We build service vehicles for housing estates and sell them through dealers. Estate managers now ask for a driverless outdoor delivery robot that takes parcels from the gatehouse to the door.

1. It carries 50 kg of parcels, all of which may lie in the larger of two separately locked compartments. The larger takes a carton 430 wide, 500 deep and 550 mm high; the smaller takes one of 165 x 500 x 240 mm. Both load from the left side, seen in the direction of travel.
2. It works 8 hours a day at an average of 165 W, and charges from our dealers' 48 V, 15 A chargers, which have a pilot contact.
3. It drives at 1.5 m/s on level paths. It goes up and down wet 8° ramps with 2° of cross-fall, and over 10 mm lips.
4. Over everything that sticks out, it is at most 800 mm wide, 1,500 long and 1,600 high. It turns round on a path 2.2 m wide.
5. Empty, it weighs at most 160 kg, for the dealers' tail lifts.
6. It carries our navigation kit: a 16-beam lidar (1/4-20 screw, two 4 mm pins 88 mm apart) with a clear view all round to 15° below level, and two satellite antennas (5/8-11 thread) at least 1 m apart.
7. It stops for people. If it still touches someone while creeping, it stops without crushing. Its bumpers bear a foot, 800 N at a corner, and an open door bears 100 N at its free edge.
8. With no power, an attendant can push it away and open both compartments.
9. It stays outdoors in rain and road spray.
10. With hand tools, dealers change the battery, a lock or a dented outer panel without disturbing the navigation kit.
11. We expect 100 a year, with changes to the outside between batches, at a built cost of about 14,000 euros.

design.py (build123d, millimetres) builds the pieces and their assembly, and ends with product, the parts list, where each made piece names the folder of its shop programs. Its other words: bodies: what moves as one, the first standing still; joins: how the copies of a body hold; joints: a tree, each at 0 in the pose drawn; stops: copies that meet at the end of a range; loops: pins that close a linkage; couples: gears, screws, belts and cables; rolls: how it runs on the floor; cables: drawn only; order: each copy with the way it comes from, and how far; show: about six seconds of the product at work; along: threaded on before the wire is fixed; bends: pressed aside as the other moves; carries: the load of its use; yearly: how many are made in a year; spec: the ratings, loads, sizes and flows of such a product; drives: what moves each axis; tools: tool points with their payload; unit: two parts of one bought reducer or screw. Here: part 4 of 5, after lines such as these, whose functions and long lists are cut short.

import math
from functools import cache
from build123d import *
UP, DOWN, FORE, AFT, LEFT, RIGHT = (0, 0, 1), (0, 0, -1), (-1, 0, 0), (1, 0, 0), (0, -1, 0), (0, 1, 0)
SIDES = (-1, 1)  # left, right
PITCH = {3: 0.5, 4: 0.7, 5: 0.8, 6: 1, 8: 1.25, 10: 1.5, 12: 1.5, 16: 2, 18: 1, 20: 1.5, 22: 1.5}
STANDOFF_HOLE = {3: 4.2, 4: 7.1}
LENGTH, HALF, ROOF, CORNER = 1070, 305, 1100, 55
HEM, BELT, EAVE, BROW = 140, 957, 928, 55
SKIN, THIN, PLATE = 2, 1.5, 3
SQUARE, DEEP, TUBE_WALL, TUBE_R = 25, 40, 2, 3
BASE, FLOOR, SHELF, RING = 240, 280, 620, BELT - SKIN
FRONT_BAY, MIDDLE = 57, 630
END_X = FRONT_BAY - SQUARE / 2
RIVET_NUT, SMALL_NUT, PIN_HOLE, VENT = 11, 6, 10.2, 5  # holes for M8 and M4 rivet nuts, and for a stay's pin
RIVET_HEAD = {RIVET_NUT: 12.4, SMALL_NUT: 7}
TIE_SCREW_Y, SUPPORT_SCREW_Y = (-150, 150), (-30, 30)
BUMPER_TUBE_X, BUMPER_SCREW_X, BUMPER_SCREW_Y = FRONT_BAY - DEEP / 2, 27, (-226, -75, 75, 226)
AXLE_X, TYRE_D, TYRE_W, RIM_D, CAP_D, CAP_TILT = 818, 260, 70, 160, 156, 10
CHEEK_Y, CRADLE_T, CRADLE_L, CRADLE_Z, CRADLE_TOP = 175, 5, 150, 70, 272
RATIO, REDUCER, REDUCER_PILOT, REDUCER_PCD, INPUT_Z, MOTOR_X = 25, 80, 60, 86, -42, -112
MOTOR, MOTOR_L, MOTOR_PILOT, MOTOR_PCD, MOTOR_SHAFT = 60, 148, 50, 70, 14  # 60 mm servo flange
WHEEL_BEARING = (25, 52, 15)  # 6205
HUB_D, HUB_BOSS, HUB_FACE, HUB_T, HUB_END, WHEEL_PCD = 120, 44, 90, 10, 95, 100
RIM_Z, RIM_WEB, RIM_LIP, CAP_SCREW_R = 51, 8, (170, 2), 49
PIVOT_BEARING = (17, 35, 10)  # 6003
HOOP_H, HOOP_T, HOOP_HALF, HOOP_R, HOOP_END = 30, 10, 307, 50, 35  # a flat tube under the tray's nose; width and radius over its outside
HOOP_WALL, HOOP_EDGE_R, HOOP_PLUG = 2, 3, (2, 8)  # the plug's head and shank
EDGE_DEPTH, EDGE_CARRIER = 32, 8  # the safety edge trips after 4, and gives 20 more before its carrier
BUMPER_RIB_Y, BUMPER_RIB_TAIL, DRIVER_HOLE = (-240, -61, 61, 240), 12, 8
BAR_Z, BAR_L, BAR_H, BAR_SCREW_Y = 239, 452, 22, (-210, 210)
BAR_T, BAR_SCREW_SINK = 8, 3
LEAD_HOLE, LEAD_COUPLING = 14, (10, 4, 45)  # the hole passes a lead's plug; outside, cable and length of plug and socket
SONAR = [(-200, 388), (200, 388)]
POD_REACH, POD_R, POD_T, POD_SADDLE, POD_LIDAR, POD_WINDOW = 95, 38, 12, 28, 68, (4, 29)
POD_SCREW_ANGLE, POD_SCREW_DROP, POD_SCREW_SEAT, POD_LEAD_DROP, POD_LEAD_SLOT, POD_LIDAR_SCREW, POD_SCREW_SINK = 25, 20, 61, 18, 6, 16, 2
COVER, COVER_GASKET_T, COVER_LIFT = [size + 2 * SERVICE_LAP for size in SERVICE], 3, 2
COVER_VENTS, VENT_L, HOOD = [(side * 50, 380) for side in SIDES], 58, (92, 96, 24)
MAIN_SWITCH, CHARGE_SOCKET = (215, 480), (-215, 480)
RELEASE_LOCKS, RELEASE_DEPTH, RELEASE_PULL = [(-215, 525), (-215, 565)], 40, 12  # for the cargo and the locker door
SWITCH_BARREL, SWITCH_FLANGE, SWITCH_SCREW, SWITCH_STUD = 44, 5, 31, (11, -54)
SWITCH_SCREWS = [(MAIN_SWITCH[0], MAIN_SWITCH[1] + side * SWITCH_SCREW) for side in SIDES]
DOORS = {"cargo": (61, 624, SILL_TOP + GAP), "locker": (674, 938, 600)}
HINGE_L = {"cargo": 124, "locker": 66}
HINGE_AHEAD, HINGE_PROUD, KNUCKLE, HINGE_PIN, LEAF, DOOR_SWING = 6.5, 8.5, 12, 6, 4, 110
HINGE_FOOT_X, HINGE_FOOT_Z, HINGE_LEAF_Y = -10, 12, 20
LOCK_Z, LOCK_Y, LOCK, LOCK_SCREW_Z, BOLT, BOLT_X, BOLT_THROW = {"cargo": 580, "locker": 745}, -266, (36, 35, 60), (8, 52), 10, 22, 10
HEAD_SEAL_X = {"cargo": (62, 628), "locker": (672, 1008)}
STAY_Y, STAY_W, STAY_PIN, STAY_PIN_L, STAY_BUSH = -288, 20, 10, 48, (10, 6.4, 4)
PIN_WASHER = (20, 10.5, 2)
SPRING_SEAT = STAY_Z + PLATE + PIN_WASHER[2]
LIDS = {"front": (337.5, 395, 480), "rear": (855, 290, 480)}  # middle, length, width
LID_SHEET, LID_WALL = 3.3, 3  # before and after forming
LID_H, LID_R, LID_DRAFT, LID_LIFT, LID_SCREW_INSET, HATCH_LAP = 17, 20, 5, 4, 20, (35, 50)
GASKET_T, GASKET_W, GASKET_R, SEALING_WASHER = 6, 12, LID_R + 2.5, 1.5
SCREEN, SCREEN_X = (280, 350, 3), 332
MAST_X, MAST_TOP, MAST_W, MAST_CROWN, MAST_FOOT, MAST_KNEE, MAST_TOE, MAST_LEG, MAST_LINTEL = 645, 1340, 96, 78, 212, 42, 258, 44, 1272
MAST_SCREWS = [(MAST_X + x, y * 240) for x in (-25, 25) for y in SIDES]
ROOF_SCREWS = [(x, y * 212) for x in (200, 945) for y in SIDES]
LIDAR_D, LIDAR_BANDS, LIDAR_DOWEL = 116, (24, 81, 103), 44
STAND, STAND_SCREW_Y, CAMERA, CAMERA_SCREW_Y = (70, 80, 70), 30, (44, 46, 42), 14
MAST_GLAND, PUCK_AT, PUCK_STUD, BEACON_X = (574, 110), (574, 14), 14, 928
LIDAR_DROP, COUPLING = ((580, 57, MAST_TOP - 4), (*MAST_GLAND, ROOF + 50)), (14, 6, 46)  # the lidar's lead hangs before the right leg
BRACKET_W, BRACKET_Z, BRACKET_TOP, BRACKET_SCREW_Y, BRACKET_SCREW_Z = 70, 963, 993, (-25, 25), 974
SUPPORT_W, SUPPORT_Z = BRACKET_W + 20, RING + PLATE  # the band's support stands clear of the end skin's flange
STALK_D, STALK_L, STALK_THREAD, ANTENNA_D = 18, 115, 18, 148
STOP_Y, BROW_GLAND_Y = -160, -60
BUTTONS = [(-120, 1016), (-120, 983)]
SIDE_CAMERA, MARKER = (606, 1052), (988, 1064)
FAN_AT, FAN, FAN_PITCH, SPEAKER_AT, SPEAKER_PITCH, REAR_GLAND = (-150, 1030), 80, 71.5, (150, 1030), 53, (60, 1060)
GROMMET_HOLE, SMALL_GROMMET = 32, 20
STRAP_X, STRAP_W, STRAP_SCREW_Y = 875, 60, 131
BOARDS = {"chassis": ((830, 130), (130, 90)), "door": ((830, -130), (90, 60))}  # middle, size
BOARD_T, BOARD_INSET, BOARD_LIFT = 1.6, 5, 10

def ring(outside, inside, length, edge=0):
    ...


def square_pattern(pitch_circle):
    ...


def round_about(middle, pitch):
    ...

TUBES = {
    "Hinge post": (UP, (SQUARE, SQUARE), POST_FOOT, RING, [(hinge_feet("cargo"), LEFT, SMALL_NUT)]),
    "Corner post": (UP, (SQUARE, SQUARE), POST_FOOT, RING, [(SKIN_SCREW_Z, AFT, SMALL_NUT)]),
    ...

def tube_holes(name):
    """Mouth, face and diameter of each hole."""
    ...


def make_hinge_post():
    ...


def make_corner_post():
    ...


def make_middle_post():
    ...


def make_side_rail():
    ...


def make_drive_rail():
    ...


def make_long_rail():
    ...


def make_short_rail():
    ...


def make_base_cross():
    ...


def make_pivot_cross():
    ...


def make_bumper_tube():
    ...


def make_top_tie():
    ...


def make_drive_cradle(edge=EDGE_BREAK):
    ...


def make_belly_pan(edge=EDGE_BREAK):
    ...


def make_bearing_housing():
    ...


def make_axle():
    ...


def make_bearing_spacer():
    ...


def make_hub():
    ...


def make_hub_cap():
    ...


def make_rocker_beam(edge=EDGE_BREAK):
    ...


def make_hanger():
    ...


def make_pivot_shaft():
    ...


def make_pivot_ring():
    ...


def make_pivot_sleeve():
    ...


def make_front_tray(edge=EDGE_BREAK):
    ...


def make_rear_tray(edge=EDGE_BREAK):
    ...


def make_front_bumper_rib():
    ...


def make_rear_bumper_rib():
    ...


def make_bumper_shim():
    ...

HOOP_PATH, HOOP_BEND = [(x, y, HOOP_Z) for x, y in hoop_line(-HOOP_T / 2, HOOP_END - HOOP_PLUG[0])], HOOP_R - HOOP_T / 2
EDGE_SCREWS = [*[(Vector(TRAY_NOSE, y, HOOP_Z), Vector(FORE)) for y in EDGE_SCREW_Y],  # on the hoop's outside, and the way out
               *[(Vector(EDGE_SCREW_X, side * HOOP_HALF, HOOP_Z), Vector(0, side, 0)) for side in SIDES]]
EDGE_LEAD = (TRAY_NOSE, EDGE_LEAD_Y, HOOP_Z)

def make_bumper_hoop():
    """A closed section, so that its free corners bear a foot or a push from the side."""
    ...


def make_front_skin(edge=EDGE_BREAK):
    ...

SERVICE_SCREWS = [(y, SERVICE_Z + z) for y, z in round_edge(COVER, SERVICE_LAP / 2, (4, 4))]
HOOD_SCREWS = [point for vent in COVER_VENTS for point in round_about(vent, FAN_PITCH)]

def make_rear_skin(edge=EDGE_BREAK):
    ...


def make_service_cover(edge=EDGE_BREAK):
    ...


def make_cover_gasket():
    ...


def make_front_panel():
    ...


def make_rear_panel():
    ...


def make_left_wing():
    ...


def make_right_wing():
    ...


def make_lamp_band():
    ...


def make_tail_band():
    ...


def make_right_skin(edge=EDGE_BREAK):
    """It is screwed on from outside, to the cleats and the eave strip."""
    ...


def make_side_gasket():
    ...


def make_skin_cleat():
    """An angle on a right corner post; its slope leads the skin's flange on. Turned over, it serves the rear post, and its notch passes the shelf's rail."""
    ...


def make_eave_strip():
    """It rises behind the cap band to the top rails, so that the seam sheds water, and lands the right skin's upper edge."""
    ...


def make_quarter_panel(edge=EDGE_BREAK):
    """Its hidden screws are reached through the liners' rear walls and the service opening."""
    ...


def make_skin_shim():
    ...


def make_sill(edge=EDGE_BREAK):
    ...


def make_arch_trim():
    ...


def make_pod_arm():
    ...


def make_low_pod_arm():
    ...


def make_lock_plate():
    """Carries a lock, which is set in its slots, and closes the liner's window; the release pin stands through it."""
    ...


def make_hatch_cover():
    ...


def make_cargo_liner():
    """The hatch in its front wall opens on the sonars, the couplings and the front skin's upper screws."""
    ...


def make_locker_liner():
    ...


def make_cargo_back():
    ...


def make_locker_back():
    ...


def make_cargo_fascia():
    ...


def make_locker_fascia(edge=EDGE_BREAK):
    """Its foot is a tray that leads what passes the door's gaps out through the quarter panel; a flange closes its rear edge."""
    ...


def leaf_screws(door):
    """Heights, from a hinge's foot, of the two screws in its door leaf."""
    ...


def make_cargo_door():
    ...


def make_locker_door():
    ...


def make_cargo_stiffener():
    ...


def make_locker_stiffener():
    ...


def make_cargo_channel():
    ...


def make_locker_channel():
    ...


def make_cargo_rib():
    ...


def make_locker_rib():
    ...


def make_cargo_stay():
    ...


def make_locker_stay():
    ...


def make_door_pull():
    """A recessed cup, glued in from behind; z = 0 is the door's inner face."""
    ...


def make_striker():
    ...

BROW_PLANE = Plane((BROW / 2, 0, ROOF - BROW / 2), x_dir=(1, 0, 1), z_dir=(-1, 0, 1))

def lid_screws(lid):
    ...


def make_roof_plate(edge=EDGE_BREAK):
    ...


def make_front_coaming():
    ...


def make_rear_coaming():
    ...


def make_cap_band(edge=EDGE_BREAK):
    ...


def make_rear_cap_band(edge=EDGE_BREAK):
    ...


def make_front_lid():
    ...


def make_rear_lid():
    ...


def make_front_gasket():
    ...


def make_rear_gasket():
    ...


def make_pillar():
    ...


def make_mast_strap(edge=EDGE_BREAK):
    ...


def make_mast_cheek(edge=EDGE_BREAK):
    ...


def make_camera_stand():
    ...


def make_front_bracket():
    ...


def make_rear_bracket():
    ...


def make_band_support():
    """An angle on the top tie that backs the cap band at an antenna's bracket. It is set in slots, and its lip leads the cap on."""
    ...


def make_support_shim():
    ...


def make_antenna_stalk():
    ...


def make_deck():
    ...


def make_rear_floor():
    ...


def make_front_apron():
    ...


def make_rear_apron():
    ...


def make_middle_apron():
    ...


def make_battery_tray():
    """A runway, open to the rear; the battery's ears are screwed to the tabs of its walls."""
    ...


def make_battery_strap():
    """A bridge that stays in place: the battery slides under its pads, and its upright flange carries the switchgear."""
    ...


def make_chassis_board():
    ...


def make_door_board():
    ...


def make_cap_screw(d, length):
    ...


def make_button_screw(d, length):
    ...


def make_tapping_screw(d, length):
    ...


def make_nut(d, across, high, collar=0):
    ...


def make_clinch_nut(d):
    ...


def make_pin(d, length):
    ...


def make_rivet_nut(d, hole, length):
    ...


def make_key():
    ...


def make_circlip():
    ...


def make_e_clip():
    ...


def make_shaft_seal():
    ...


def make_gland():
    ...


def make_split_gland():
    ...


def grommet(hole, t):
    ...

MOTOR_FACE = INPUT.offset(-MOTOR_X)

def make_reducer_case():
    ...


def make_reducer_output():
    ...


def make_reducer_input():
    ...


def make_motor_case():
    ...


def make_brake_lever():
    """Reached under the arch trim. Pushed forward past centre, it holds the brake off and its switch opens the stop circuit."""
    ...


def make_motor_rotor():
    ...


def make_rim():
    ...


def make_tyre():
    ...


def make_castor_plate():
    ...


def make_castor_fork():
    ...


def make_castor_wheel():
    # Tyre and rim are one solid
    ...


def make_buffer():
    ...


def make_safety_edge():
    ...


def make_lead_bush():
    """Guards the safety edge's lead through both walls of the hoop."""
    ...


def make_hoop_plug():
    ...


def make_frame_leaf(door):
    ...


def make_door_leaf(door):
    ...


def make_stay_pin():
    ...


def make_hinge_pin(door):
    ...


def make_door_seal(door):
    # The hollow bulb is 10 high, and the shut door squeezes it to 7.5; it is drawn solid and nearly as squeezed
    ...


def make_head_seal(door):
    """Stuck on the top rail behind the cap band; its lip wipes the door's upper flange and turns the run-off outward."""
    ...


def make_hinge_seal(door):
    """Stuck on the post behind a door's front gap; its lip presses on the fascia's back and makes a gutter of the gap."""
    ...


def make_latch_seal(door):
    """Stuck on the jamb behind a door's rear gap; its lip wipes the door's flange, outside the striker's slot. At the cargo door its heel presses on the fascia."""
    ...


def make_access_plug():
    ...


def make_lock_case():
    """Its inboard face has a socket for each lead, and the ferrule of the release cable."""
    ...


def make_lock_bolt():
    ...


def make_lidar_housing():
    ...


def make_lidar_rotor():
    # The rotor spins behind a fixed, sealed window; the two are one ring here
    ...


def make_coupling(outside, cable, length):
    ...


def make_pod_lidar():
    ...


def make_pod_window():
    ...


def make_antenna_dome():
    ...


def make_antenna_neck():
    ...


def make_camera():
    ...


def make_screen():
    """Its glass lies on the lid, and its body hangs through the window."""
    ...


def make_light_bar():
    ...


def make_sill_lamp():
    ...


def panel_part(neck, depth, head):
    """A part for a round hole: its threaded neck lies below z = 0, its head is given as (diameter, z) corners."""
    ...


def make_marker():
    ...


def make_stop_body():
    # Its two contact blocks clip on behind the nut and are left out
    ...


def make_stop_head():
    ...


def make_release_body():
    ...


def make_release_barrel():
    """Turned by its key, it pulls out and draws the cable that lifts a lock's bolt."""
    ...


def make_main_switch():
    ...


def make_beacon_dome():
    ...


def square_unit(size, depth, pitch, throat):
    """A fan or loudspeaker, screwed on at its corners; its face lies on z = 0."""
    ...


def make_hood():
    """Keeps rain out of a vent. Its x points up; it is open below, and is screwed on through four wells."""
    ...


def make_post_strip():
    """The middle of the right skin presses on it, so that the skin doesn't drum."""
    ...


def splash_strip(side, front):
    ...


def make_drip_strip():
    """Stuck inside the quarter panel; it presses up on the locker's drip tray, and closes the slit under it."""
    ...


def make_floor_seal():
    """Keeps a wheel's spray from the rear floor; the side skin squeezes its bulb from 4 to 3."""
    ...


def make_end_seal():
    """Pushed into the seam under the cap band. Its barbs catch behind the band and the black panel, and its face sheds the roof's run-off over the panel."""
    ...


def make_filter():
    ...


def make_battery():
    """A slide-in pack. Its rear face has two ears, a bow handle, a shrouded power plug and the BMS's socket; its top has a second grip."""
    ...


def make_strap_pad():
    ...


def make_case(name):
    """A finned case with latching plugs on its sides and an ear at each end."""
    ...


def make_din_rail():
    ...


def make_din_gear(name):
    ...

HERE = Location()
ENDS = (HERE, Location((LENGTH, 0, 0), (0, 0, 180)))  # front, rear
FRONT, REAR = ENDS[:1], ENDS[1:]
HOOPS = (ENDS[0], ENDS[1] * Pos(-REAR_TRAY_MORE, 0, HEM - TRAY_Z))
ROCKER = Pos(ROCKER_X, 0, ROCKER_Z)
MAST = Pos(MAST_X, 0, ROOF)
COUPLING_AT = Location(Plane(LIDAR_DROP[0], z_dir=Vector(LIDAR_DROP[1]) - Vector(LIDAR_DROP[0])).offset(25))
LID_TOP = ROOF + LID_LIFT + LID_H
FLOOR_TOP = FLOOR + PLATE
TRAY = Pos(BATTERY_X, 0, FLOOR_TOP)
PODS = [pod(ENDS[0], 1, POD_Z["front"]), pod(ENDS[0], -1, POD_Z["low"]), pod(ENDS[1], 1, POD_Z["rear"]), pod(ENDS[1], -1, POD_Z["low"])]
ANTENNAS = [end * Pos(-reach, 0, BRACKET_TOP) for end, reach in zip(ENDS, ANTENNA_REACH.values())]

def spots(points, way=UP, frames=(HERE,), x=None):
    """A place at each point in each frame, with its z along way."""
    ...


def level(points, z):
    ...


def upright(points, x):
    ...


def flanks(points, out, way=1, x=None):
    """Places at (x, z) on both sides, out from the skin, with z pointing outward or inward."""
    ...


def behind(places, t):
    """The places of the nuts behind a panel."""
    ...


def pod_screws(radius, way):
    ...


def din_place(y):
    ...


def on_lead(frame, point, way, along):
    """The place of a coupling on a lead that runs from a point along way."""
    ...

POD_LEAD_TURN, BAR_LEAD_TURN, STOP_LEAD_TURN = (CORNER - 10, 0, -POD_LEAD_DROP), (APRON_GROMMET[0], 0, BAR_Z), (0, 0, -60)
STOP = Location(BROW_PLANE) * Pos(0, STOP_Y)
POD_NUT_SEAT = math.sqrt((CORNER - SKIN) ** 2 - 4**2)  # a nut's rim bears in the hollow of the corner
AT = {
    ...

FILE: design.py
    # ends
    "Front bumper rib": [Pos(0, y) for y in BUMPER_RIB_Y],
    "Rear bumper rib": [ENDS[1] * Pos(0, y) for y in BUMPER_RIB_Y],
    "Bumper shim": [end * Pos(0, 0, HEM + SKIN) for end in ENDS],
    "Bumper hoop": HOOPS,
    "Safety edge": HOOPS,
    "End seal": ENDS,
    "Band support": ENDS,
    "Support shim": ENDS,
    "Support screw": spots([(END_X, y, SUPPORT_Z + PLATE) for y in SUPPORT_SCREW_Y], UP, ENDS),
    "Tie clinch nut": spots([(END_X, y, BELT) for y in TIE_SCREW_Y], UP, ENDS),
    "End skin screw": spots([(END_X, y, RING - TUBE_WALL) for y in TIE_SCREW_Y], DOWN, ENDS),
    "Bumper screw": spots([(BUMPER_SCREW_X, y, HEM - SKIN) for y in BUMPER_SCREW_Y], DOWN, ENDS),
    "Edge screw": [hoop * spots([point - out * HOOP_WALL], -out)[0] for hoop in HOOPS for point, out in EDGE_SCREWS],
    "Lead bush": [on_lead(hoop, EDGE_LEAD, AFT, HOOP_T) for hoop in HOOPS],
    "Hoop plug": spots(HOOP_PATH[::3], AFT, HOOPS, RIGHT),
    "Head lamp": spots([(-SKIN, 0, BAR_Z)], FORE, FRONT, RIGHT),
    "Tail lamp": spots([(-SKIN, 0, BAR_Z)], FORE, REAR, RIGHT),
    "Lamp clinch nut": spots([(SKIN, y, BAR_Z) for y in BAR_SCREW_Y], AFT, ENDS),
    "Lamp screw": spots([(BAR_SCREW_SINK - BAR_T - SKIN, y, BAR_Z) for y in BAR_SCREW_Y], FORE, ENDS),
    "Sonar": spots(upright(SONAR, 0), FORE, ENDS),
    "Pod arm": PODS[::2],
    "Low pod arm": PODS[1::2],
    "Pod clinch nut": pod_screws(POD_NUT_SEAT, FORE),
    "Pod screw": pod_screws(POD_SCREW_SEAT, AFT),
    "Pod lidar": spots([(POD_REACH, 0, -POD_T)], UP, PODS),
    "Pod window": spots([(POD_REACH, 0, -POD_T - POD_WINDOW[1])], UP, PODS),
    "Pod lidar screw": spots([(POD_REACH, side * POD_LIDAR_SCREW, -POD_SCREW_SINK) for side in SIDES], UP, PODS),
    "Main switch": spots(upright([MAIN_SWITCH], 0), FORE, REAR, UP),
    "Switch screw": spots(upright(SWITCH_SCREWS, -SWITCH_FLANGE), FORE, REAR),
    "Switch nut": spots(upright(SWITCH_SCREWS, SKIN), AFT, REAR),
    "Charge socket": spots(upright([CHARGE_SOCKET], 0), FORE, REAR),
    **dict.fromkeys(("Release body", "Release barrel"), spots(upright(RELEASE_LOCKS, 0), FORE, REAR, UP)),
    "Cover clinch nut": spots(upright(SERVICE_SCREWS, SKIN), AFT, REAR),
    "Cover screw": spots(upright(SERVICE_SCREWS, -COVER_LIFT - SKIN), FORE, REAR),
    "Hood clinch nut": spots(upright(HOOD_SCREWS, -COVER_LIFT), AFT, REAR),
    "Hood": spots(upright(COVER_VENTS, -COVER_LIFT - SKIN) + upright([FAN_AT], 0), FORE, REAR, UP),
    "Hood screw": spots(upright(HOOD_SCREWS, -COVER_LIFT - 2 * SKIN), FORE, REAR),
    # roof
    "Stop body": [STOP],
    "Stop head": [STOP],
    "Gland": [Location(BROW_PLANE) * Pos(0, BROW_GLAND_Y), *spots(upright([REAR_GLAND], 0), FORE, REAR)],
    "Split gland": [Pos(*MAST_GLAND, ROOF)],
    "Cellular antenna": [Pos(*PUCK_AT, ROOF)],
    "Button": spots(upright(BUTTONS, 0), FORE),
    "Side camera": flanks([SIDE_CAMERA], 0),
    "Marker lamp": flanks([MARKER], 0, x=UP),
    "Fan": spots(upright([FAN_AT], SKIN), FORE, REAR, UP),
    "Speaker": spots(upright([SPEAKER_AT], SKIN), FORE, REAR, UP),
    "Fan screw": spots(upright(round_about(FAN_AT, FAN_PITCH), -SKIN), FORE, REAR),
    "Speaker screw": spots(upright(round_about(SPEAKER_AT, SPEAKER_PITCH), 0), FORE, REAR),
    "Bracket clinch nut": spots([(SKIN + PLATE, y, BRACKET_SCREW_Z) for y in BRACKET_SCREW_Y], AFT, ENDS),
    "Bracket screw": spots([(-PLATE, y, BRACKET_SCREW_Z) for y in BRACKET_SCREW_Y], FORE, ENDS),
    "Antenna stalk": ANTENNAS,
    "Stalk screw": behind(ANTENNAS, PLATE),
    "Antenna neck": spots([(0, 0, STALK_L)], UP, ANTENNAS),
    "Antenna dome": spots([(0, 0, STALK_L)], UP, ANTENNAS),
    "Lid standoff": spots(level(lid_screws("front") + lid_screws("rear"), ROOF - SKIN)),
    **{name: spots(level(points, z + lift)) for names, points, z in (
        (("Lid washer", "Lid screw"), lid_screws("front") + lid_screws("rear"), LID_TOP), (("Roof washer", "Roof screw"), ROOF_SCREWS, ROOF),
        (("Mast washer", "Mast screw"), MAST_SCREWS, ROOF + PLATE)) for name, lift in zip(names, (0, SEALING_WASHER))},
    "Mast cheek": [MAST * Pos(side * (MAST_W - SKIN) / 2, 0) for side in SIDES],
    "Lidar screw": spots([(MAST_X, 0, MAST_TOP - PLATE)], DOWN),
    "Lidar dowel": spots([(MAST_X, side * LIDAR_DOWEL, MAST_TOP + 6) for side in SIDES], DOWN),
    "Stand screw": spots([(0, side * STAND_SCREW_Y, -SKIN) for side in SIDES], DOWN, [MAST]),
    "Camera screw": spots([(0, side * CAMERA_SCREW_Y, STAND[2] - 3) for side in SIDES], DOWN, [MAST]),
    "Beacon base": [Pos(BEACON_X, 0, LID_TOP)],
}
AT["Servo driver"][0] *= Rot(0, 0, 180)  # its plugs face inboard
AT["Nut M12"] = behind(AT["Gland"] + AT["Cellular antenna"] + AT["Button"] + AT["Marker lamp"], SKIN)
AT["Nut M18"] = behind(AT["Sonar"] + AT["Side camera"], SKIN) + behind(AT["Beacon base"], LID_WALL)
AT["Nut M20"] = behind(AT["Split gland"], SKIN)
AT["Nut M22"] = behind(AT["Charge socket"] + AT["Stop body"] + AT["Release body"], SKIN)
AT["Lead coupling"] = [  # front end, rear end, sill lamps, safety edges, roof cap
    *[place for k, end in enumerate(ENDS) for place in (
        *[on_lead(HERE, turn, (0, -turn.Y, 0), 20) for frame in PODS[2 * k:2 * k + 2] for turn in [(frame * Pos(POD_LEAD_TURN)).position]],
        on_lead(end, BAR_LEAD_TURN, LEFT, 20))],
    *[on_lead(lamp, (0, 0, 0), DOWN, 15) for lamp in AT["Sill lamp"]],
    *[on_lead(hoop, EDGE_LEAD, AFT, 15) for hoop in HOOPS],
    on_lead(HERE, (STOP * Pos(STOP_LEAD_TURN)).position, AFT, 100), on_lead(AT["Button"][1], (0, 0, 0), DOWN, 130),
]

FRAME_SCREWS = ("Belly rail screw", "Apron screw", "Floor screw", "Deck screw", "Skin screw", "Eave screw", "Sill screw", "Frame leaf screw", "Liner screw", "Support screw")


def rivet_seats():
    """The place and the tube of each M4 rivet nut: a hole gets one where a screw comes to it."""
    heads = [place.position for name in FRAME_SCREWS for place in AT[name]]
    seats = [(frame * spots([mouth], face)[0], f"{name}-{k + 1}") for name in TUBES for k, frame in enumerate(AT[name]) for mouth, face, d in tube_holes(name) if d == SMALL_NUT]
    return [(place, copy) for place, copy in seats if any((head - place.position).length < RIVET_HEAD[SMALL_NUT] for head in heads)]


AT["Small rivet nut"], RIVETED_TUBES = zip(*rivet_seats())


def placed(name, piece):
    return [place * piece for place in AT[name]]


if __name__ == "__main__":
    assembly = Compound(children=[
        *placed("Hinge post", make_hinge_post()),  # Hinge post
        *placed("Corner post", make_corner_post()),  # Corner post
        *placed("Middle post", make_middle_post()),  # Middle post
        *placed("Side rail", make_side_rail()),  # Side rail
        *placed("Drive rail", make_drive_rail()),  # Drive rail
        *placed("Long rail", make_long_rail()),  # Long rail
        *placed("Short rail", make_short_rail()),  # Short rail
        *placed("Base cross", make_base_cross()),  # Base cross
        *placed("Pivot cross", make_pivot_cross()),  # Pivot cross
        *placed("Bumper tube", make_bumper_tube()),  # Bumper tube
        *placed("Top tie", make_top_tie()),  # Top tie
        Pos(AXLE_X, 0) * make_drive_cradle(),  # Drive cradle-1
        HERE * make_belly_pan(),  # Belly pan-1
        *placed("Hanger rivet nut", make_rivet_nut(8, RIVET_NUT, 14)),  # Hanger rivet nut
        *placed("Bumper rivet nut", make_rivet_nut(8, RIVET_NUT, 14)),  # Bumper rivet nut
        *placed("Buffer rivet nut", make_rivet_nut(8, RIVET_NUT, 14)),  # Buffer rivet nut
        *placed("Small rivet nut", make_rivet_nut(4, SMALL_NUT, 10)),  # Small rivet nut
        *placed("Buffer", make_buffer()),  # Buffer
        *placed("Belly pan screw", make_button_screw(4, 8)),  # Belly pan screw
        *placed("Belly rail screw", make_button_screw(4, 12)),  # Belly rail screw
        *placed("Reducer case", make_reducer_case()),  # Reducer case
        *placed("Reducer input", make_reducer_input()),  # Reducer input
        *placed("Reducer output", make_reducer_output()),  # Reducer output
        *placed("Motor case", make_motor_case()),  # Motor case
        *placed("Motor rotor", make_motor_rotor()),  # Motor rotor
        *placed("Brake lever", make_brake_lever()),  # Brake lever
        *placed("Bearing housing", make_bearing_housing()),  # Bearing housing
        *placed("Axle", make_axle()),  # Axle
        *placed("Bearing spacer", make_bearing_spacer()),  # Bearing spacer
        *placed("Circlip", make_circlip()),  # Circlip
        *placed("Shaft seal", make_shaft_seal()),  # Shaft seal
        *placed("Key", make_key()),  # Key
        *placed("Hub", make_hub()),  # Hub
        *placed("Rim", make_rim()),  # Rim
        *placed("Tyre", make_tyre()),  # Tyre
        *placed("Hub cap", make_hub_cap()),  # Hub cap
        *placed("Wheel bearing inner", ring(33.6, WHEEL_BEARING[0], WHEEL_BEARING[2])),  # Wheel bearing inner
        *placed("Wheel bearing outer", ring(WHEEL_BEARING[1], 34.2, WHEEL_BEARING[2])),  # Wheel bearing outer
        *placed("Motor screw", make_cap_screw(5, 16)),  # Motor screw
        *placed("Housing screw", make_cap_screw(8, 30)),  # Housing screw
        *placed("Axle washer", ring(30, 17, 3)),  # Axle washer
        *placed("Axle nut", make_nut(16, 24, 14.8, 4.8)),  # Axle nut
        *placed("Wheel screw", make_cap_screw(10, 20)),  # Wheel screw
        *placed("Hub cap screw", make_button_screw(4, 10)),  # Hub cap screw
        ROCKER * make_rocker_beam(),  # Rocker beam-1
        *placed("Hanger", make_hanger()),  # Hanger
        *placed("Pivot ring", make_pivot_ring()),  # Pivot ring
        *placed("Pivot sleeve", make_pivot_sleeve()),  # Pivot sleeve
        *placed("Pivot shaft", make_pivot_shaft()),  # Pivot shaft
        *placed("Castor plate", make_castor_plate()),  # Castor plate
        *placed("Castor fork", make_castor_fork()),  # Castor fork
        *placed("Castor wheel", make_castor_wheel()),  # Castor wheel
        *placed("Pivot bearing inner", ring(22.8, PIVOT_BEARING[0], PIVOT_BEARING[2])),  # Pivot bearing inner
        *placed("Pivot bearing outer", ring(PIVOT_BEARING[1], 23.3, PIVOT_BEARING[2])),  # Pivot bearing outer
        *placed("Pivot nut", make_nut(16, 24, 14.8, 4.8)),  # Pivot nut
        *placed("Hanger screw", make_cap_screw(8, 25)),  # Hanger screw
        *placed("Castor screw", make_cap_screw(10, 25)),  # Castor screw
        *placed("Castor nut", make_nut(10, 16, 8.4, 3)),  # Castor nut
        HERE * make_front_apron(),  # Front apron-1
        HERE * make_middle_apron(),  # Middle apron-1
        ENDS[1] * make_rear_apron(),  # Rear apron-1
        *placed("Apron screw", make_button_screw(4, 12)),  # Apron screw
        *placed("Apron grommet", grommet(GROMMET_HOLE, SKIN)),  # Apron grommet
        *placed("Small grommet", grommet(SMALL_GROMMET, SKIN)),  # Small grommet
        HERE * splash_strip(1, FRONT_BAY + 3 * SKIN),  # Long splash strip-1
        HERE * splash_strip(-1, MIDDLE + 2 * SKIN),  # Short splash strip-1
        HERE * make_post_strip(),  # Post strip-1
        HERE * make_drip_strip(),  # Drip strip-1
        Pos(0, 0, FLOOR) * make_rear_floor(),  # Rear floor-1
        TRAY * make_battery_tray(),  # Battery tray-1
        *placed("Battery", make_battery()),  # Battery
        Pos(STRAP_X, 0, FLOOR_TOP) * make_battery_strap(),  # Battery strap-1
        din_place(0) * make_din_rail(),  # DIN rail-1
        *placed("Breaker", make_din_gear("Breaker")),  # Breaker
        *placed("Charge relay", make_din_gear("Charge relay")),  # Charge relay
        *placed("Fuse terminals", make_din_gear("Fuse terminals")),  # Fuse terminals
        *placed("Contactor", make_din_gear("Contactor")),  # Contactor
        *placed("Safety relay", make_din_gear("Safety relay")),  # Safety relay
        *placed("Precharge relay", make_din_gear("Precharge relay")),  # Precharge relay
        *placed("Servo driver", make_case("Servo driver")),  # Servo driver
        *placed("Converter 24 V", make_case("Converter 24 V")),  # Converter 24 V
        *placed("Converter 12 V", make_case("Converter 12 V")),  # Converter 12 V
        *placed("Brake chopper", make_case("Brake chopper")),  # Brake chopper
        *placed("Computer", make_case("Computer")),  # Computer
        *placed("Router", make_case("Router")),  # Router
        *placed("Data unit", make_case("Data unit")),  # Data unit
        *placed("Positioning unit", make_case("Positioning unit")),  # Positioning unit
        *placed("Fuse block", make_case("Fuse block")),  # Fuse block
        *placed("Remote receiver", make_case("Remote receiver")),  # Remote receiver
        *placed("Floor case screw", make_button_screw(4, 8)),  # Floor case screw
        *placed("Floor screw", make_button_screw(4, 12)),  # Floor screw
        *placed("Floor seal", make_floor_seal()),  # Floor seal
        *placed("Floor grommet", grommet(GROMMET_HOLE, PLATE)),  # Floor grommet
        *placed("Floor clinch nut", make_clinch_nut(4)),  # Floor clinch nut
        *placed("Rail screw", make_button_screw(4, 8)),  # Rail screw
        *placed("Rail clinch nut", make_clinch_nut(4)),  # Rail clinch nut
        *placed("Ear clinch nut", make_clinch_nut(5)),  # Ear clinch nut
        *placed("Ear screw", make_button_screw(5, 8)),  # Ear screw
        *placed("Strap clinch nut", make_clinch_nut(5)),  # Strap clinch nut
        *placed("Strap screw", make_button_screw(5, 8)),  # Strap screw
        *placed("Strap pad", make_strap_pad()),  # Strap pad
        *placed("Tray stud", make_pin(4, 12)),  # Tray stud
        *placed("Tray nut", make_nut(4, 7, 3.2, 1.8)),  # Tray nut
        Pos(0, 0, RING) * make_deck(),  # Deck-1
        Pos(*BOARDS["chassis"][0], RING + BOARD_LIFT) * make_chassis_board(),  # Chassis board-1
        Pos(*BOARDS["door"][0], RING + BOARD_LIFT) * make_door_board(),  # Door board-1
        *placed("Pillar", make_pillar()),  # Pillar
        *placed("Pillar screw", make_button_screw(6, 14)),  # Pillar screw
        *placed("Deck case screw", make_button_screw(4, 8)),  # Deck case screw
        *placed("Deck clinch nut", make_clinch_nut(4)),  # Deck clinch nut
        *placed("Deck screw", make_button_screw(4, 12)),  # Deck screw
        *placed("Deck grommet", grommet(GROMMET_HOLE, SKIN)),  # Deck grommet
        *placed("Board standoff", ring(STANDOFF_HOLE[3], 3, BOARD_LIFT)),  # Board standoff
        *placed("Board screw", make_button_screw(3, 8)),  # Board screw
        HERE * make_right_skin(),  # Right skin-1
        HERE * make_side_gasket(),  # Side gasket-1
        *placed("Skin cleat", make_skin_cleat()),  # Skin cleat
        HERE * make_eave_strip(),  # Eave strip-1
        *placed("Cleat clinch nut", make_clinch_nut(4)),  # Cleat clinch nut
        *placed("Eave clinch nut", make_clinch_nut(4)),  # Eave clinch nut
        *placed("Side screw", make_button_screw(4, 10)),  # Side screw
        HERE * make_right_wing(),  # Right wing-1
        HERE * make_left_wing(),  # Left wing-1
        HERE * make_quarter_panel(),  # Quarter panel-1
        HERE * make_sill(),  # Sill-1
        *placed("Arch trim", make_arch_trim()),  # Arch trim
        *placed("Sill lamp", make_sill_lamp()),  # Sill lamp
        *placed("Sill lamp screw", make_button_screw(4, 8)),  # Sill lamp screw
        *placed("Skin screw", make_button_screw(4, 12)),  # Skin screw
        *placed("Skin shim", make_skin_shim()),  # Skin shim
        *placed("Eave screw", make_button_screw(4, 12)),  # Eave screw
        *placed("Sill screw", make_button_screw(4, 12)),  # Sill screw
        *placed("Trim clinch nut", make_clinch_nut(4)),  # Trim clinch nut
        *placed("Trim screw", make_button_screw(4, 8)),  # Trim screw
        HERE * make_cargo_liner(),  # Cargo liner-1
        HERE * make_cargo_back(),  # Cargo back-1
        HERE * make_door_seal("cargo"),  # Cargo seal-1
        HERE * make_head_seal("cargo"),  # Cargo head seal-1
        HERE * make_hinge_seal("cargo"),  # Cargo hinge seal-1
        HERE * make_latch_seal("cargo"),  # Cargo latch seal-1
        HERE * make_cargo_fascia(),  # Cargo fascia-1
        HERE * make_cargo_door(),  # Cargo door-1
        HERE * make_cargo_stiffener(),  # Cargo stiffener-1
        HERE * make_cargo_channel(),  # Cargo channel-1
        HERE * make_cargo_rib(),  # Cargo rib-1
        *placed("Cargo stay", make_cargo_stay()),  # Cargo stay
        *placed("Cargo frame leaf", make_frame_leaf("cargo")),  # Cargo frame leaf
        *placed("Cargo door leaf", make_door_leaf("cargo")),  # Cargo door leaf
        *placed("Cargo hinge pin", make_hinge_pin("cargo")),  # Cargo hinge pin
        HERE * make_locker_liner(),  # Locker liner-1
        HERE * make_locker_back(),  # Locker back-1
        HERE * make_door_seal("locker"),  # Locker seal-1
        HERE * make_head_seal("locker"),  # Locker head seal-1
        HERE * make_hinge_seal("locker"),  # Locker hinge seal-1
        HERE * make_latch_seal("locker"),  # Locker latch seal-1
        HERE * make_locker_fascia(),  # Locker fascia-1
        HERE * make_locker_door(),  # Locker door-1
        HERE * make_locker_stiffener(),  # Locker stiffener-1
        HERE * make_locker_channel(),  # Locker channel-1
        HERE * make_locker_rib(),  # Locker rib-1
        *placed("Locker stay", make_locker_stay()),  # Locker stay
        *placed("Locker frame leaf", make_frame_leaf("locker")),  # Locker frame leaf
        *placed("Locker door leaf", make_door_leaf("locker")),  # Locker door leaf
        *placed("Locker hinge pin", make_hinge_pin("locker")),  # Locker hinge pin
        *placed("Door pull", make_door_pull()),  # Door pull
        *placed("Striker", make_striker()),  # Striker
        *placed("Stay stud", make_pin(6, 16)),  # Stay stud
        *placed("Stay bush", ring(*STAY_BUSH)),  # Stay bush
        *placed("Stay washer", ring(12, 6.4, 1.6)),  # Stay washer
        *placed("Stay nut", make_nut(6, 10, 5.2, 1.8)),  # Stay nut
        *placed("Stay pin", make_stay_pin()),  # Stay pin
        *placed("Stay spring", ring(16, 11, RING - SQUARE - SPRING_SEAT)),  # Stay spring
        *placed("Friction washer", ring(*PIN_WASHER)),  # Friction washer
        *placed("Pin washer", ring(*PIN_WASHER)),  # Pin washer
        *placed("Pin clip", make_e_clip()),  # Pin clip
        *placed("Lock case", make_lock_case()),  # Lock case
        *placed("Lock bolt", make_lock_bolt()),  # Lock bolt
        *placed("Lock plate", make_lock_plate()),  # Lock plate
        *placed("Plate clinch nut", make_clinch_nut(4)),  # Plate clinch nut
        *placed("Plate screw", make_button_screw(4, 6)),  # Plate screw
        *placed("Access plug", make_access_plug()),  # Access plug
        HERE * make_hatch_cover(),  # Hatch cover-1
        *placed("Hatch clinch nut", make_clinch_nut(4)),  # Hatch clinch nut
        *placed("Hatch screw", make_button_screw(4, 6)),  # Hatch screw
        *placed("Frame leaf screw", make_button_screw(4, 12)),  # Frame leaf screw
        *placed("Door leaf screw", make_button_screw(4, 8)),  # Door leaf screw
        *placed("Striker stud", make_pin(4, 12)),  # Striker stud
        *placed("Striker nut", make_nut(4, 7, 3.2, 1.8)),  # Striker nut
        *placed("Lock screw", make_button_screw(4, 8)),  # Lock screw
        *placed("Liner screw", make_button_screw(4, 12)),  # Liner screw
        HERE * make_front_skin(),  # Front skin-1
        HERE * make_front_panel(),  # Front panel-1
        ENDS[1] * make_rear_skin(),  # Rear skin-1
        ENDS[1] * make_rear_panel(),  # Rear panel-1
        ENDS[1] * make_service_cover(),  # Service cover-1
        ENDS[1] * make_cover_gasket(),  # Cover gasket-1
        ENDS[1] * make_filter(),  # Filter-1
        *placed("Hood", make_hood()),  # Hood
        *placed("Hood clinch nut", make_clinch_nut(4)),  # Hood clinch nut
        *placed("Hood screw", make_button_screw(4, 8)),  # Hood screw
        HERE * make_lamp_band(),  # Lamp band-1
        ENDS[1] * make_tail_band(),  # Tail band-1
        HERE * make_front_tray(),  # Front tray-1
        ENDS[1] * make_rear_tray(),  # Rear tray-1
        *placed("Front bumper rib", make_front_bumper_rib()),  # Front bumper rib
        *placed("Rear bumper rib", make_rear_bumper_rib()),  # Rear bumper rib
        *placed("Bumper shim", make_bumper_shim()),  # Bumper shim
        *placed("Bumper hoop", make_bumper_hoop()),  # Bumper hoop
        *placed("Hoop plug", make_hoop_plug()),  # Hoop plug
        *placed("Lead bush", make_lead_bush()),  # Lead bush
        *placed("Safety edge", make_safety_edge()),  # Safety edge
        *placed("Pod arm", make_pod_arm()),  # Pod arm
        *placed("Low pod arm", make_low_pod_arm()),  # Low pod arm
        *placed("Pod lidar", make_pod_lidar()),  # Pod lidar
        *placed("Pod window", make_pod_window()),  # Pod window
        *placed("Main switch", make_main_switch()),  # Main switch
        *placed("Switch screw", make_button_screw(5, 16)),  # Switch screw
        *placed("Switch nut", make_nut(5, 8, 4.7, 1.5)),  # Switch nut
        *placed("Head lamp", make_light_bar()),  # Head lamp
        *placed("Tail lamp", make_light_bar()),  # Tail lamp
        *placed("Sonar", panel_part(18, 26, [(25, 0), (25, 2), (21, 3)])),  # Sonar
        *placed("Charge socket", panel_part(22, 34, [(34, 0), (34, 3), (28, 3), (28, 16), (24, 18)])),  # Charge socket
        *placed("Release body", make_release_body()),  # Release body
        *placed("Release barrel", make_release_barrel()),  # Release barrel
        *placed("Tie clinch nut", make_clinch_nut(4)),  # Tie clinch nut
        *placed("End skin screw", make_button_screw(4, 8)),  # End skin screw
        *placed("Bumper screw", make_button_screw(8, 20)),  # Bumper screw
        *placed("Edge screw", make_button_screw(4, 8)),  # Edge screw
        *placed("Lamp clinch nut", make_clinch_nut(4)),  # Lamp clinch nut
        *placed("Lamp screw", make_button_screw(4, 12)),  # Lamp screw
        *placed("Pod clinch nut", make_clinch_nut(4)),  # Pod clinch nut
        *placed("Pod screw", make_button_screw(4, 12)),  # Pod screw
        *placed("Pod lidar screw", make_button_screw(3, 16)),  # Pod lidar screw
        *placed("Cover clinch nut", make_clinch_nut(4)),  # Cover clinch nut
        *placed("Cover screw", make_button_screw(4, 10)),  # Cover screw
        *placed("Lead coupling", make_coupling(*LEAD_COUPLING)),  # Lead coupling
        HERE * make_roof_plate(),  # Roof plate-1
        HERE * make_cap_band(),  # Cap band-1
        ENDS[1] * make_rear_cap_band(),  # Rear cap band-1

        Pos(LIDS["front"][0], 0, ROOF - SKIN) * make_front_coaming(),  # Front coaming-1
        Pos(LIDS["rear"][0], 0, ROOF - SKIN) * make_rear_coaming(),  # Rear coaming-1
        Pos(LIDS["front"][0], 0, ROOF) * make_front_gasket(),  # Front gasket-1
        Pos(LIDS["front"][0], 0, ROOF + LID_LIFT) * make_front_lid(),  # Front lid-1
        Pos(LIDS["rear"][0], 0, ROOF) * make_rear_gasket(),  # Rear gasket-1
        Pos(LIDS["rear"][0], 0, ROOF + LID_LIFT) * make_rear_lid(),  # Rear lid-1
        Pos(SCREEN_X, 0, LID_TOP) * make_screen(),  # Screen-1
        *placed("Beacon base", panel_part(18, 16, [(40, 0), (40, 4), (20, 8), (20, 36), (54, 46), (54, 68)])),  # Beacon base
        Pos(BEACON_X, 0, LID_TOP + 68) * make_beacon_dome(),  # Beacon dome-1
        MAST * make_mast_strap(),  # Mast strap-1
        *placed("Mast cheek", make_mast_cheek()),  # Mast cheek
        Pos(MAST_X, 0, MAST_TOP) * make_lidar_housing(),  # Lidar housing-1
        Pos(MAST_X, 0, MAST_TOP + LIDAR_BANDS[0] + 0.1) * make_lidar_rotor(),  # Lidar rotor-1
        COUPLING_AT * make_coupling(*COUPLING),  # Lidar coupling-1
        MAST * make_camera_stand(),  # Camera stand-1
        Pos(MAST_X, 0, ROOF + STAND[2]) * make_camera(),  # Camera-1
        HERE * make_front_bracket(),  # Front bracket-1
        ENDS[1] * make_rear_bracket(),  # Rear bracket-1
        *placed("End seal", make_end_seal()),  # End seal
        *placed("Band support", make_band_support()),  # Band support
        *placed("Support shim", make_support_shim()),  # Support shim
        *placed("Support screw", make_button_screw(4, 12)),  # Support screw
        *placed("Antenna stalk", make_antenna_stalk()),  # Antenna stalk
        *placed("Antenna neck", make_antenna_neck()),  # Antenna neck
        *placed("Antenna dome", make_antenna_dome()),  # Antenna dome
        *placed("Stop body", make_stop_body()),  # Stop body
        *placed("Stop head", make_stop_head()),  # Stop head
        *placed("Gland", make_gland()),  # Gland
        *placed("Split gland", make_split_gland()),  # Split gland
        *placed("Cellular antenna", panel_part(12, PUCK_STUD, [(46, 0), (46, 14), (42, 20), (32, 24)])),  # Cellular antenna
        *placed("Button", panel_part(12, 20, [(17, 0), (17, 2), (11, 2), (11, 4)])),  # Button
        *placed("Side camera", panel_part(18, 22, [(28, 0), (28, 3), (24, 3), (24, 19), (18, 21)])),  # Side camera
        *placed("Marker lamp", make_marker()),  # Marker lamp
        *placed("Fan", square_unit(FAN, 25, FAN_PITCH, 74)),  # Fan
        *placed("Speaker", square_unit(66, 28, SPEAKER_PITCH, 56)),  # Speaker
        *placed("Fan screw", make_button_screw(4, 12)),  # Fan screw
        *placed("Speaker screw", make_button_screw(4, 12)),  # Speaker screw
        *placed("Bracket clinch nut", make_clinch_nut(5)),  # Bracket clinch nut
        *placed("Bracket screw", make_button_screw(5, 12)),  # Bracket screw
        *placed("Stalk screw", make_cap_screw(8, 16)),  # Stalk screw
        *placed("Lid standoff", ring(STANDOFF_HOLE[4], 4, 20)),  # Lid standoff
        *placed("Lid washer", ring(10, 4.3, SEALING_WASHER)),  # Lid washer
        *placed("Roof washer", ring(12, 6.4, SEALING_WASHER)),  # Roof washer
        *placed("Mast washer", ring(12, 6.4, SEALING_WASHER)),  # Mast washer
        *placed("Lid screw", make_button_screw(4, 12)),  # Lid screw
        *placed("Roof screw", make_button_screw(6, 14)),  # Roof screw
        *placed("Mast screw", make_cap_screw(6, 16)),  # Mast screw
        *placed("Lidar screw", make_cap_screw(6.35, 12.7)),  # Lidar screw
        *placed("Lidar dowel", make_pin(4, 10)),  # Lidar dowel
        *placed("Stand screw", make_tapping_screw(3.5, 13)),  # Stand screw
        *placed("Camera screw", make_button_screw(3, 8)),  # Camera screw
        *placed("Nut M12", make_nut(12, 18, 6)),  # Nut M12
        *placed("Nut M18", make_nut(18, 24, 4)),  # Nut M18
        *placed("Nut M20", make_nut(20, 26, 6)),  # Nut M20
        *placed("Nut M22", make_nut(22, 28, 5)),  # Nut M22
    ])


# ---------------------------------------------------------------- product

WHITE, BLACK, FRAME = "#f1f2f0 paint", "#17191a plastic", "dark grey paint"
ALUMINIUM, STEEL, S355, STAINLESS = "aluminium 5052-H32", "mild steel S235", "structural steel S355", "stainless steel"


def made(material, finish, *names):
    return {name: {"folder": name.lower().replace(" ", "_"), "material": material, "finish": finish} for name in names}


def standard(size, *names, **more):
    return {name: {"bought": size, **more} for name in names}


def unit(name, finish, material, grams, threads=None):
    return {"bought": name, "finish": finish, "material": material, "grams": grams, **({"threads": threads} if threads else {})}


def tapped(d, points, way, depth, pitch=None):
    return [{"male": False, "d": d, "pitch": pitch or PITCH[d], "from": list(Vector(p)), "to": list(Vector(p) + Vector(way) * depth)} for p in points]


def neck(d, depth, pitch=None):
    return [{"male": True, "d": d, "pitch": pitch or PITCH[d], "from": [0, 0, 0], "to": [0, 0, -depth]}]


def case(name, text, finish, grams):
    return {name: unit(text, finish, "aluminium", grams)}


ORIGIN = [(0, 0, 0)]
REDUCER_NAME = "right-angle planetary reducer 25:1, 80 mm, hollow shaft 20, 50 N m"
MOTOR_NAME = "brushless servo motor 48 V 400 W, 1.27 N m, 3000 rpm, with 2500-line encoder and 24 V spring brake of 1.5 N m with latching hand release and its switch"
CASTOR_NAME = "swivel castor 150 x 50, pneumatic tyre, double ball race, 100 kg"
WHEEL_NAME = "wheel 260 x 70, tubeless pneumatic tyre at 2 bar on an alloy rim, 4 x 100"
LOCK_NAME = "gear-motor lock 12 V 8 W, 80 N, fail-secure, sprung bolt, with hand and cable release, two M8 sockets and a two-pole switch that the caught striker closes"
RELEASE_NAME = "keyed cable release 22 mm, IP65, whose barrel pulls a Bowden cable by 12"
LIDAR_NAME = "16-beam lidar 12 V 9 W with its own spindle motor, Ethernet"
POD_NAME = "2D lidar 5 V 2 W, USB"
ANTENNA_NAME = "GNSS survey antenna 150, 5/8-11"
STOP_NAME = "emergency stop button 22 mm, 2 NC, latching, twist release"
BEACON_NAME = "LED beacon 12 V 2 W, green, on a stalk"

PIECES = {
    **made(STEEL, FRAME, *TUBES, "Battery strap"),
    **made(S355, FRAME, "Drive cradle", "Rocker beam"),
    **made(S355, WHITE, "Front tray", "Rear tray", "Front bumper rib", "Rear bumper rib", "Bumper hoop", "Front bracket", "Rear bracket"),
    **made(S355, "zinc steel", "Cargo rib", "Locker rib", "Cargo channel", "Locker channel", "Band support"),
    **made(STEEL, WHITE, "Mast strap", "Mast cheek"),
    **made("steel DC01", FRAME, "Battery tray"),
    **made(STEEL, "zinc steel", "Bearing spacer", "Pivot ring", "Pivot sleeve"),
    **made("steel C45", "zinc steel", "Bearing housing", "Axle", "Hub", "Pivot shaft"),
    **made("stainless steel 304", STAINLESS, "Striker", "Cargo stay", "Locker stay"),
    **made("aluminium 6061-T6", "aluminium", "Hanger", "Pillar", "Antenna stalk"),
    **made(ALUMINIUM, WHITE, "Front skin", "Rear skin", "Right skin", "Quarter panel", "Sill", "Service cover", "Cargo door", "Locker door",
           "Roof plate", "Cap band", "Rear cap band", "Front coaming", "Rear coaming"),
    **made(ALUMINIUM, "aluminium", "Cargo liner", "Cargo back", "Locker liner", "Locker back", "Deck", "Rear floor", "Belly pan",
           "Front apron", "Middle apron", "Rear apron", "Cargo fascia", "Locker fascia", "Cargo stiffener", "Locker stiffener", "Skin shim", "Bumper shim",
           "Skin cleat", "Eave strip", "Support shim", "Hatch cover", "Lock plate"),
    **made("PC", BLACK, "Front panel", "Rear panel", "Left wing", "Right wing", "Lamp band", "Tail band"),
    **made("ASA", BLACK, "Arch trim"),
    **made("ASA", "#f1f2f0 plastic", "Front lid", "Rear lid"),
    **made("foam", "black foam", "Front gasket", "Rear gasket", "Cover gasket", "Side gasket"),
    **made("PA12", WHITE, "Pod arm", "Low pod arm", "Camera stand"),
    **made("PA12", "#d5d7da paint", "Hub cap"),
    **made("PA12", "#9a9c98 paint", "Door pull"),
    **made("FR4", "green", "Chassis board", "Door board"),
    # Screws in tapped holes, rivet nuts and clinch nuts have a locking patch.
    **standard("ISO7380 M3x8", "Board screw", "Camera screw"),
    **standard("ISO7380 M3x16", "Pod lidar screw", finish=WHITE),
    **standard("ISO7380 M4x6", "Plate screw", "Hatch screw", finish=STAINLESS),
    **standard("ISO7380 M4x8", "Rail screw", "Floor case screw", "Deck case screw", "Lock screw"),
    **standard("ISO7380 M4x8", "Belly pan screw", "Sill lamp screw", "Hood screw", "Door leaf screw", "Edge screw", "End skin screw", finish=STAINLESS),
    **standard("ISO7380 M4x8", "Trim screw", finish="black paint"),
    **standard("ISO7380 M4x10", "Hub cap screw", "Side screw", "Cover screw", finish=STAINLESS),
    **standard("ISO7380 M4x12", *FRAME_SCREWS, "Fan screw", "Speaker screw", finish=STAINLESS),
    **standard("ISO7380 M4x12", "Lid screw", "Lamp screw", "Pod screw", finish=WHITE),
    **standard("ISO7380 M5x8", "Strap screw", "Ear screw"),
    **standard("ISO7380 M5x12", "Bracket screw", finish=STAINLESS),
    **standard("ISO7380 M5x16", "Switch screw", finish=STAINLESS),
    **standard("ISO7380 M6x14", "Pillar screw", "Roof screw", finish=STAINLESS),
    **standard("ISO7380 M8x20", "Bumper screw", finish=STAINLESS),
    **standard("ISO4762 M5x16", "Motor screw"),
    **standard("ISO4762 M6x16", "Mast screw", finish=STAINLESS),
    **standard("ISO4762 M8x16", "Stalk screw", finish=STAINLESS),
    **standard("ISO4762 M8x25", "Hanger screw"),
    **standard("ISO4762 M8x30", "Housing screw"),
    **standard("ISO4762 M10x20", "Wheel screw"),
    **standard("ISO4762 M10x25", "Castor screw"),
    **standard("TAPPING 3.5x13", "Stand screw"),
    **standard("ISO10511 M4", "Tray nut", "Striker nut"),
    **standard("ISO7040 M5", "Switch nut"),
    **standard("ISO7040 M6", "Stay nut"),
    **standard("ISO7040 M10", "Castor nut"),
    **standard("ISO7040 M16", "Axle nut", "Pivot nut"),
    **standard("ISO4035 M12x1.5", "Nut M12"),
    **standard("ISO7089 M6", "Stay washer"),
    **standard("ISO7089 M10", "Pin washer"),
    **standard("NYLON M10", "Friction washer"),
    **standard("ISO7089 M16", "Axle washer"),
    **standard("DIN6799 8", "Pin clip"),
    **standard("ISO2338 4x10", "Lidar dowel"),
    **standard("CLINCH M4", "Floor clinch nut", "Deck clinch nut", "Trim clinch nut", "Cover clinch nut", "Rail clinch nut", "Hood clinch nut", "Lamp clinch nut", "Pod clinch nut",
               "Tie clinch nut", "Cleat clinch nut", "Eave clinch nut", "Plate clinch nut", "Hatch clinch nut"),
    **standard("CLINCH M5", "Strap clinch nut", "Ear clinch nut", "Bracket clinch nut"),
    **standard("STUD M4x12", "Tray stud", "Striker stud"),
    **standard("STUD M6x16", "Stay stud"),
    **standard("STANDOFF M3x10", "Board standoff"),
    **standard("STANDOFF M4x20", "Lid standoff"),
    **standard("sealed ball bearing 6205-2RS, 25 x 52 x 15", "Wheel bearing inner", "Wheel bearing outer", finish="steel", material="steel"),
    **standard("sealed ball bearing 6003-2RS, 17 x 35 x 10", "Pivot bearing inner", "Pivot bearing outer", finish="steel", material="steel"),
    **standard("GLAND M12", "Gland", finish="grey plastic"),
    **dict.fromkeys(("Hanger rivet nut", "Bumper rivet nut", "Buffer rivet nut"), unit("rivet nut M8, knurled, countersunk", "zinc steel", "steel", 5, tapped(8, ORIGIN, DOWN, 14))),
    "Small rivet nut": unit("rivet nut M4, knurled, countersunk", "zinc steel", "steel", 1, tapped(4, ORIGIN, DOWN, 10)),
    "Nut M18": unit("lock nut M18 x 1", "nickel", "brass", 8, tapped(18, ORIGIN, UP, 4)),
    "Split gland": unit("split cable gland M20 for cables with plugs, IP67", "grey plastic", "PA6", 12, neck(20, 10)),
    "Nut M20": unit("lock nut M20 x 1.5", "nickel", "brass", 10, tapped(20, ORIGIN, UP, 6)),
    "Nut M22": unit("lock nut M22 x 1.5", "nickel", "brass", 12, tapped(22, ORIGIN, UP, 5)),
    "Lidar screw": unit("socket cap screw 1/4-20 x 1/2", "stainless steel", "stainless steel", 6, neck(6.35, 12.7, 1.27)),
    "Lid washer": unit("sealing washer M4, 10 x 1.5, steel with bonded EPDM", WHITE, STAINLESS, 0.6),
    **dict.fromkeys(("Roof washer", "Mast washer"), unit("sealing washer M6, 12 x 1.5, steel with bonded EPDM", STAINLESS, STAINLESS, 0.8)),
    "Stay bush": unit("spacer 10 x 6.4 x 4", STAINLESS, STAINLESS, 1.5),
    "Stay pin": unit("clevis pin 10 x 48, grooved for DIN 6799 8", "zinc steel", "steel", 35),
    "Stay spring": unit("multi-turn wave spring 16 x 11, free length 14, 60 N at 8.5", STAINLESS, STAINLESS, 2),
    "Key": unit("parallel key DIN 6885 A 6 x 6 x 25", "steel", "steel", 7),
    "Circlip": {**unit("circlip DIN 472 52 x 2", "blackened steel", "spring steel", 9), "flexible": True},
    "Shaft seal": unit("radial shaft seal 35 x 52 x 7", "black rubber", "rubber NBR", 14),
    "Buffer": unit("rubber buffer 22 x 23 with M8 stud", "black rubber", "rubber NR", 22, neck(8, 14)),
    "Floor grommet": unit("grommet for hole 32, sheet 3", "black rubber", "rubber EPDM", 3),
    **dict.fromkeys(("Deck grommet", "Apron grommet"), unit("grommet for hole 32, sheet 2", "black rubber", "rubber EPDM", 3)),
    "Small grommet": unit("grommet for hole 20, sheet 2", "black rubber", "rubber EPDM", 2),
    "Long splash strip": unit("foam strip 20 x 25, self-adhesive, 608 long", "black foam", "foam", 30),
    "Short splash strip": unit("foam strip 20 x 25, self-adhesive, 37 long", "black foam", "foam", 2),
    "Post strip": unit("foam strip 30 x 25, self-adhesive, 600 long", "black foam", "foam", 40),
    "Drip strip": unit("foam strip 12 x 8, self-adhesive, 309 long", "black foam", "foam", 3),
    "Floor seal": unit("edge seal with bulb for sheet 3, 324 long", "black rubber", "rubber EPDM", 20),
    "End seal": unit("barbed push-in seal for a gap of 3, 677 long", "black rubber", "rubber EPDM", 14),
    "Strap pad": unit("self-adhesive firm foam pad 36 x 20 x 6", "black foam", "foam", 1),
    "Reducer case": unit(REDUCER_NAME, "aluminium", "aluminium", 1900, tapped(8, level(square_pattern(REDUCER_PCD), -CRADLE_T), DOWN, 20)
                         + tapped(5, [MOTOR_FACE.from_local_coords(p) for p in square_pattern(MOTOR_PCD)], AFT, 12)),
    "Reducer input": unit(REDUCER_NAME, "steel", "steel", 300),
    "Reducer output": unit(REDUCER_NAME, "steel", "steel", 400),
    "Motor case": unit(MOTOR_NAME, "black paint", "aluminium", 1350),
    "Motor rotor": unit(MOTOR_NAME, "steel", "steel", 450),
    "Brake lever": unit(MOTOR_NAME, "#c0281e paint", "steel", 70),
    "Rim": unit(WHEEL_NAME, "#1c1c1c paint", "aluminium", 850, tapped(4, [(0, side * CAP_SCREW_R, HUB_FACE + RIM_WEB) for side in SIDES], DOWN, RIM_WEB)),
    "Tyre": unit(WHEEL_NAME, "black rubber", "rubber NR", 1050),
    "Castor plate": unit(CASTOR_NAME, "zinc steel", "steel", 650),
    "Castor fork": unit(CASTOR_NAME, "zinc steel", "steel", 650),
    "Castor wheel": unit(CASTOR_NAME, "#3c3e40 rubber", "rubber NR", 500),
    "Safety edge": unit("safety edge 32 x 32 on a bent aluminium carrier, 8k2, 20 overtravel", "#2b2f36 rubber", "rubber EPDM", 500,
                        [thread for point, out in EDGE_SCREWS for thread in tapped(4, [point], out, EDGE_CARRIER)]),
    "Hoop plug": unit("ribbed end plug for tube 30 x 10", BLACK, "HDPE", 2),
    "Lead bush": unit("slit grommet for hole 14, sheet 2, with a sleeve 10 long, for cable 4", "black rubber", "rubber EPDM", 2),
    "Access plug": unit("blind grommet for hole 12, sheet 1.5", "black rubber", "rubber EPDM", 1),
    **{f"{door.title()} frame leaf": unit(f"offset hinge {HINGE_L[door]}, frame leaf", WHITE, "stainless steel", HINGE_L[door] * 3 // 2) for door in DOORS},
    **{f"{door.title()} door leaf": unit(f"offset hinge {HINGE_L[door]}, door leaf", WHITE, "stainless steel", HINGE_L[door] * 2 // 3,
                                         tapped(4, [(HINGE_AHEAD, HINGE_LEAF_Y, z) for z in leaf_screws(door)], FORE, LEAF)) for door in DOORS},
    **{f"{door.title()} hinge pin": unit(f"knurled hinge pin 6 x {HINGE_L[door]}", WHITE, "stainless steel", HINGE_L[door] // 4) for door in DOORS},
    "Cargo seal": unit("push-on seal with soft sponge bulb, 0.05 N/mm at 2.5 squeeze, ring of 2200", "black rubber", "rubber EPDM", 180),
    "Locker seal": unit("push-on seal with soft sponge bulb, 0.05 N/mm at 2.5 squeeze, ring of 930", "black rubber", "rubber EPDM", 75),
    **{f"{door.title()} head seal": unit(f"self-adhesive lip seal 20 x 22, {rear - front} long", "black rubber", "rubber EPDM", (rear - front) // 8) for door, (front, rear) in HEAD_SEAL_X.items()},
    "Cargo hinge seal": unit("self-adhesive lip seal 12 x 13, 650 long", "black rubber", "rubber EPDM", 42),
    "Locker hinge seal": unit("self-adhesive lip seal 12 x 13, 310 long", "black rubber", "rubber EPDM", 20),
    "Cargo latch seal": unit("self-adhesive lip seal 4 x 14, 652 long", "black rubber", "rubber EPDM", 25),
    "Locker latch seal": unit("self-adhesive lip seal 11 x 13, 312 long", "black rubber", "rubber EPDM", 15),
    "Release body": unit(RELEASE_NAME, "chrome", "zinc", 70, neck(22, RELEASE_DEPTH)),
    "Release barrel": unit(RELEASE_NAME, "chrome", "brass", 35),
    "Lock case": unit(LOCK_NAME, "zinc steel", "steel", 130, tapped(4, [(0, 6, z) for z in LOCK_SCREW_Z], AFT, 8)),
    "Lock bolt": unit(LOCK_NAME, "stainless steel", "stainless steel", 30),
    "Lidar housing": unit(LIDAR_NAME, "aluminium", "aluminium", 520, tapped(6.35, ORIGIN, UP, 12, 1.27)),
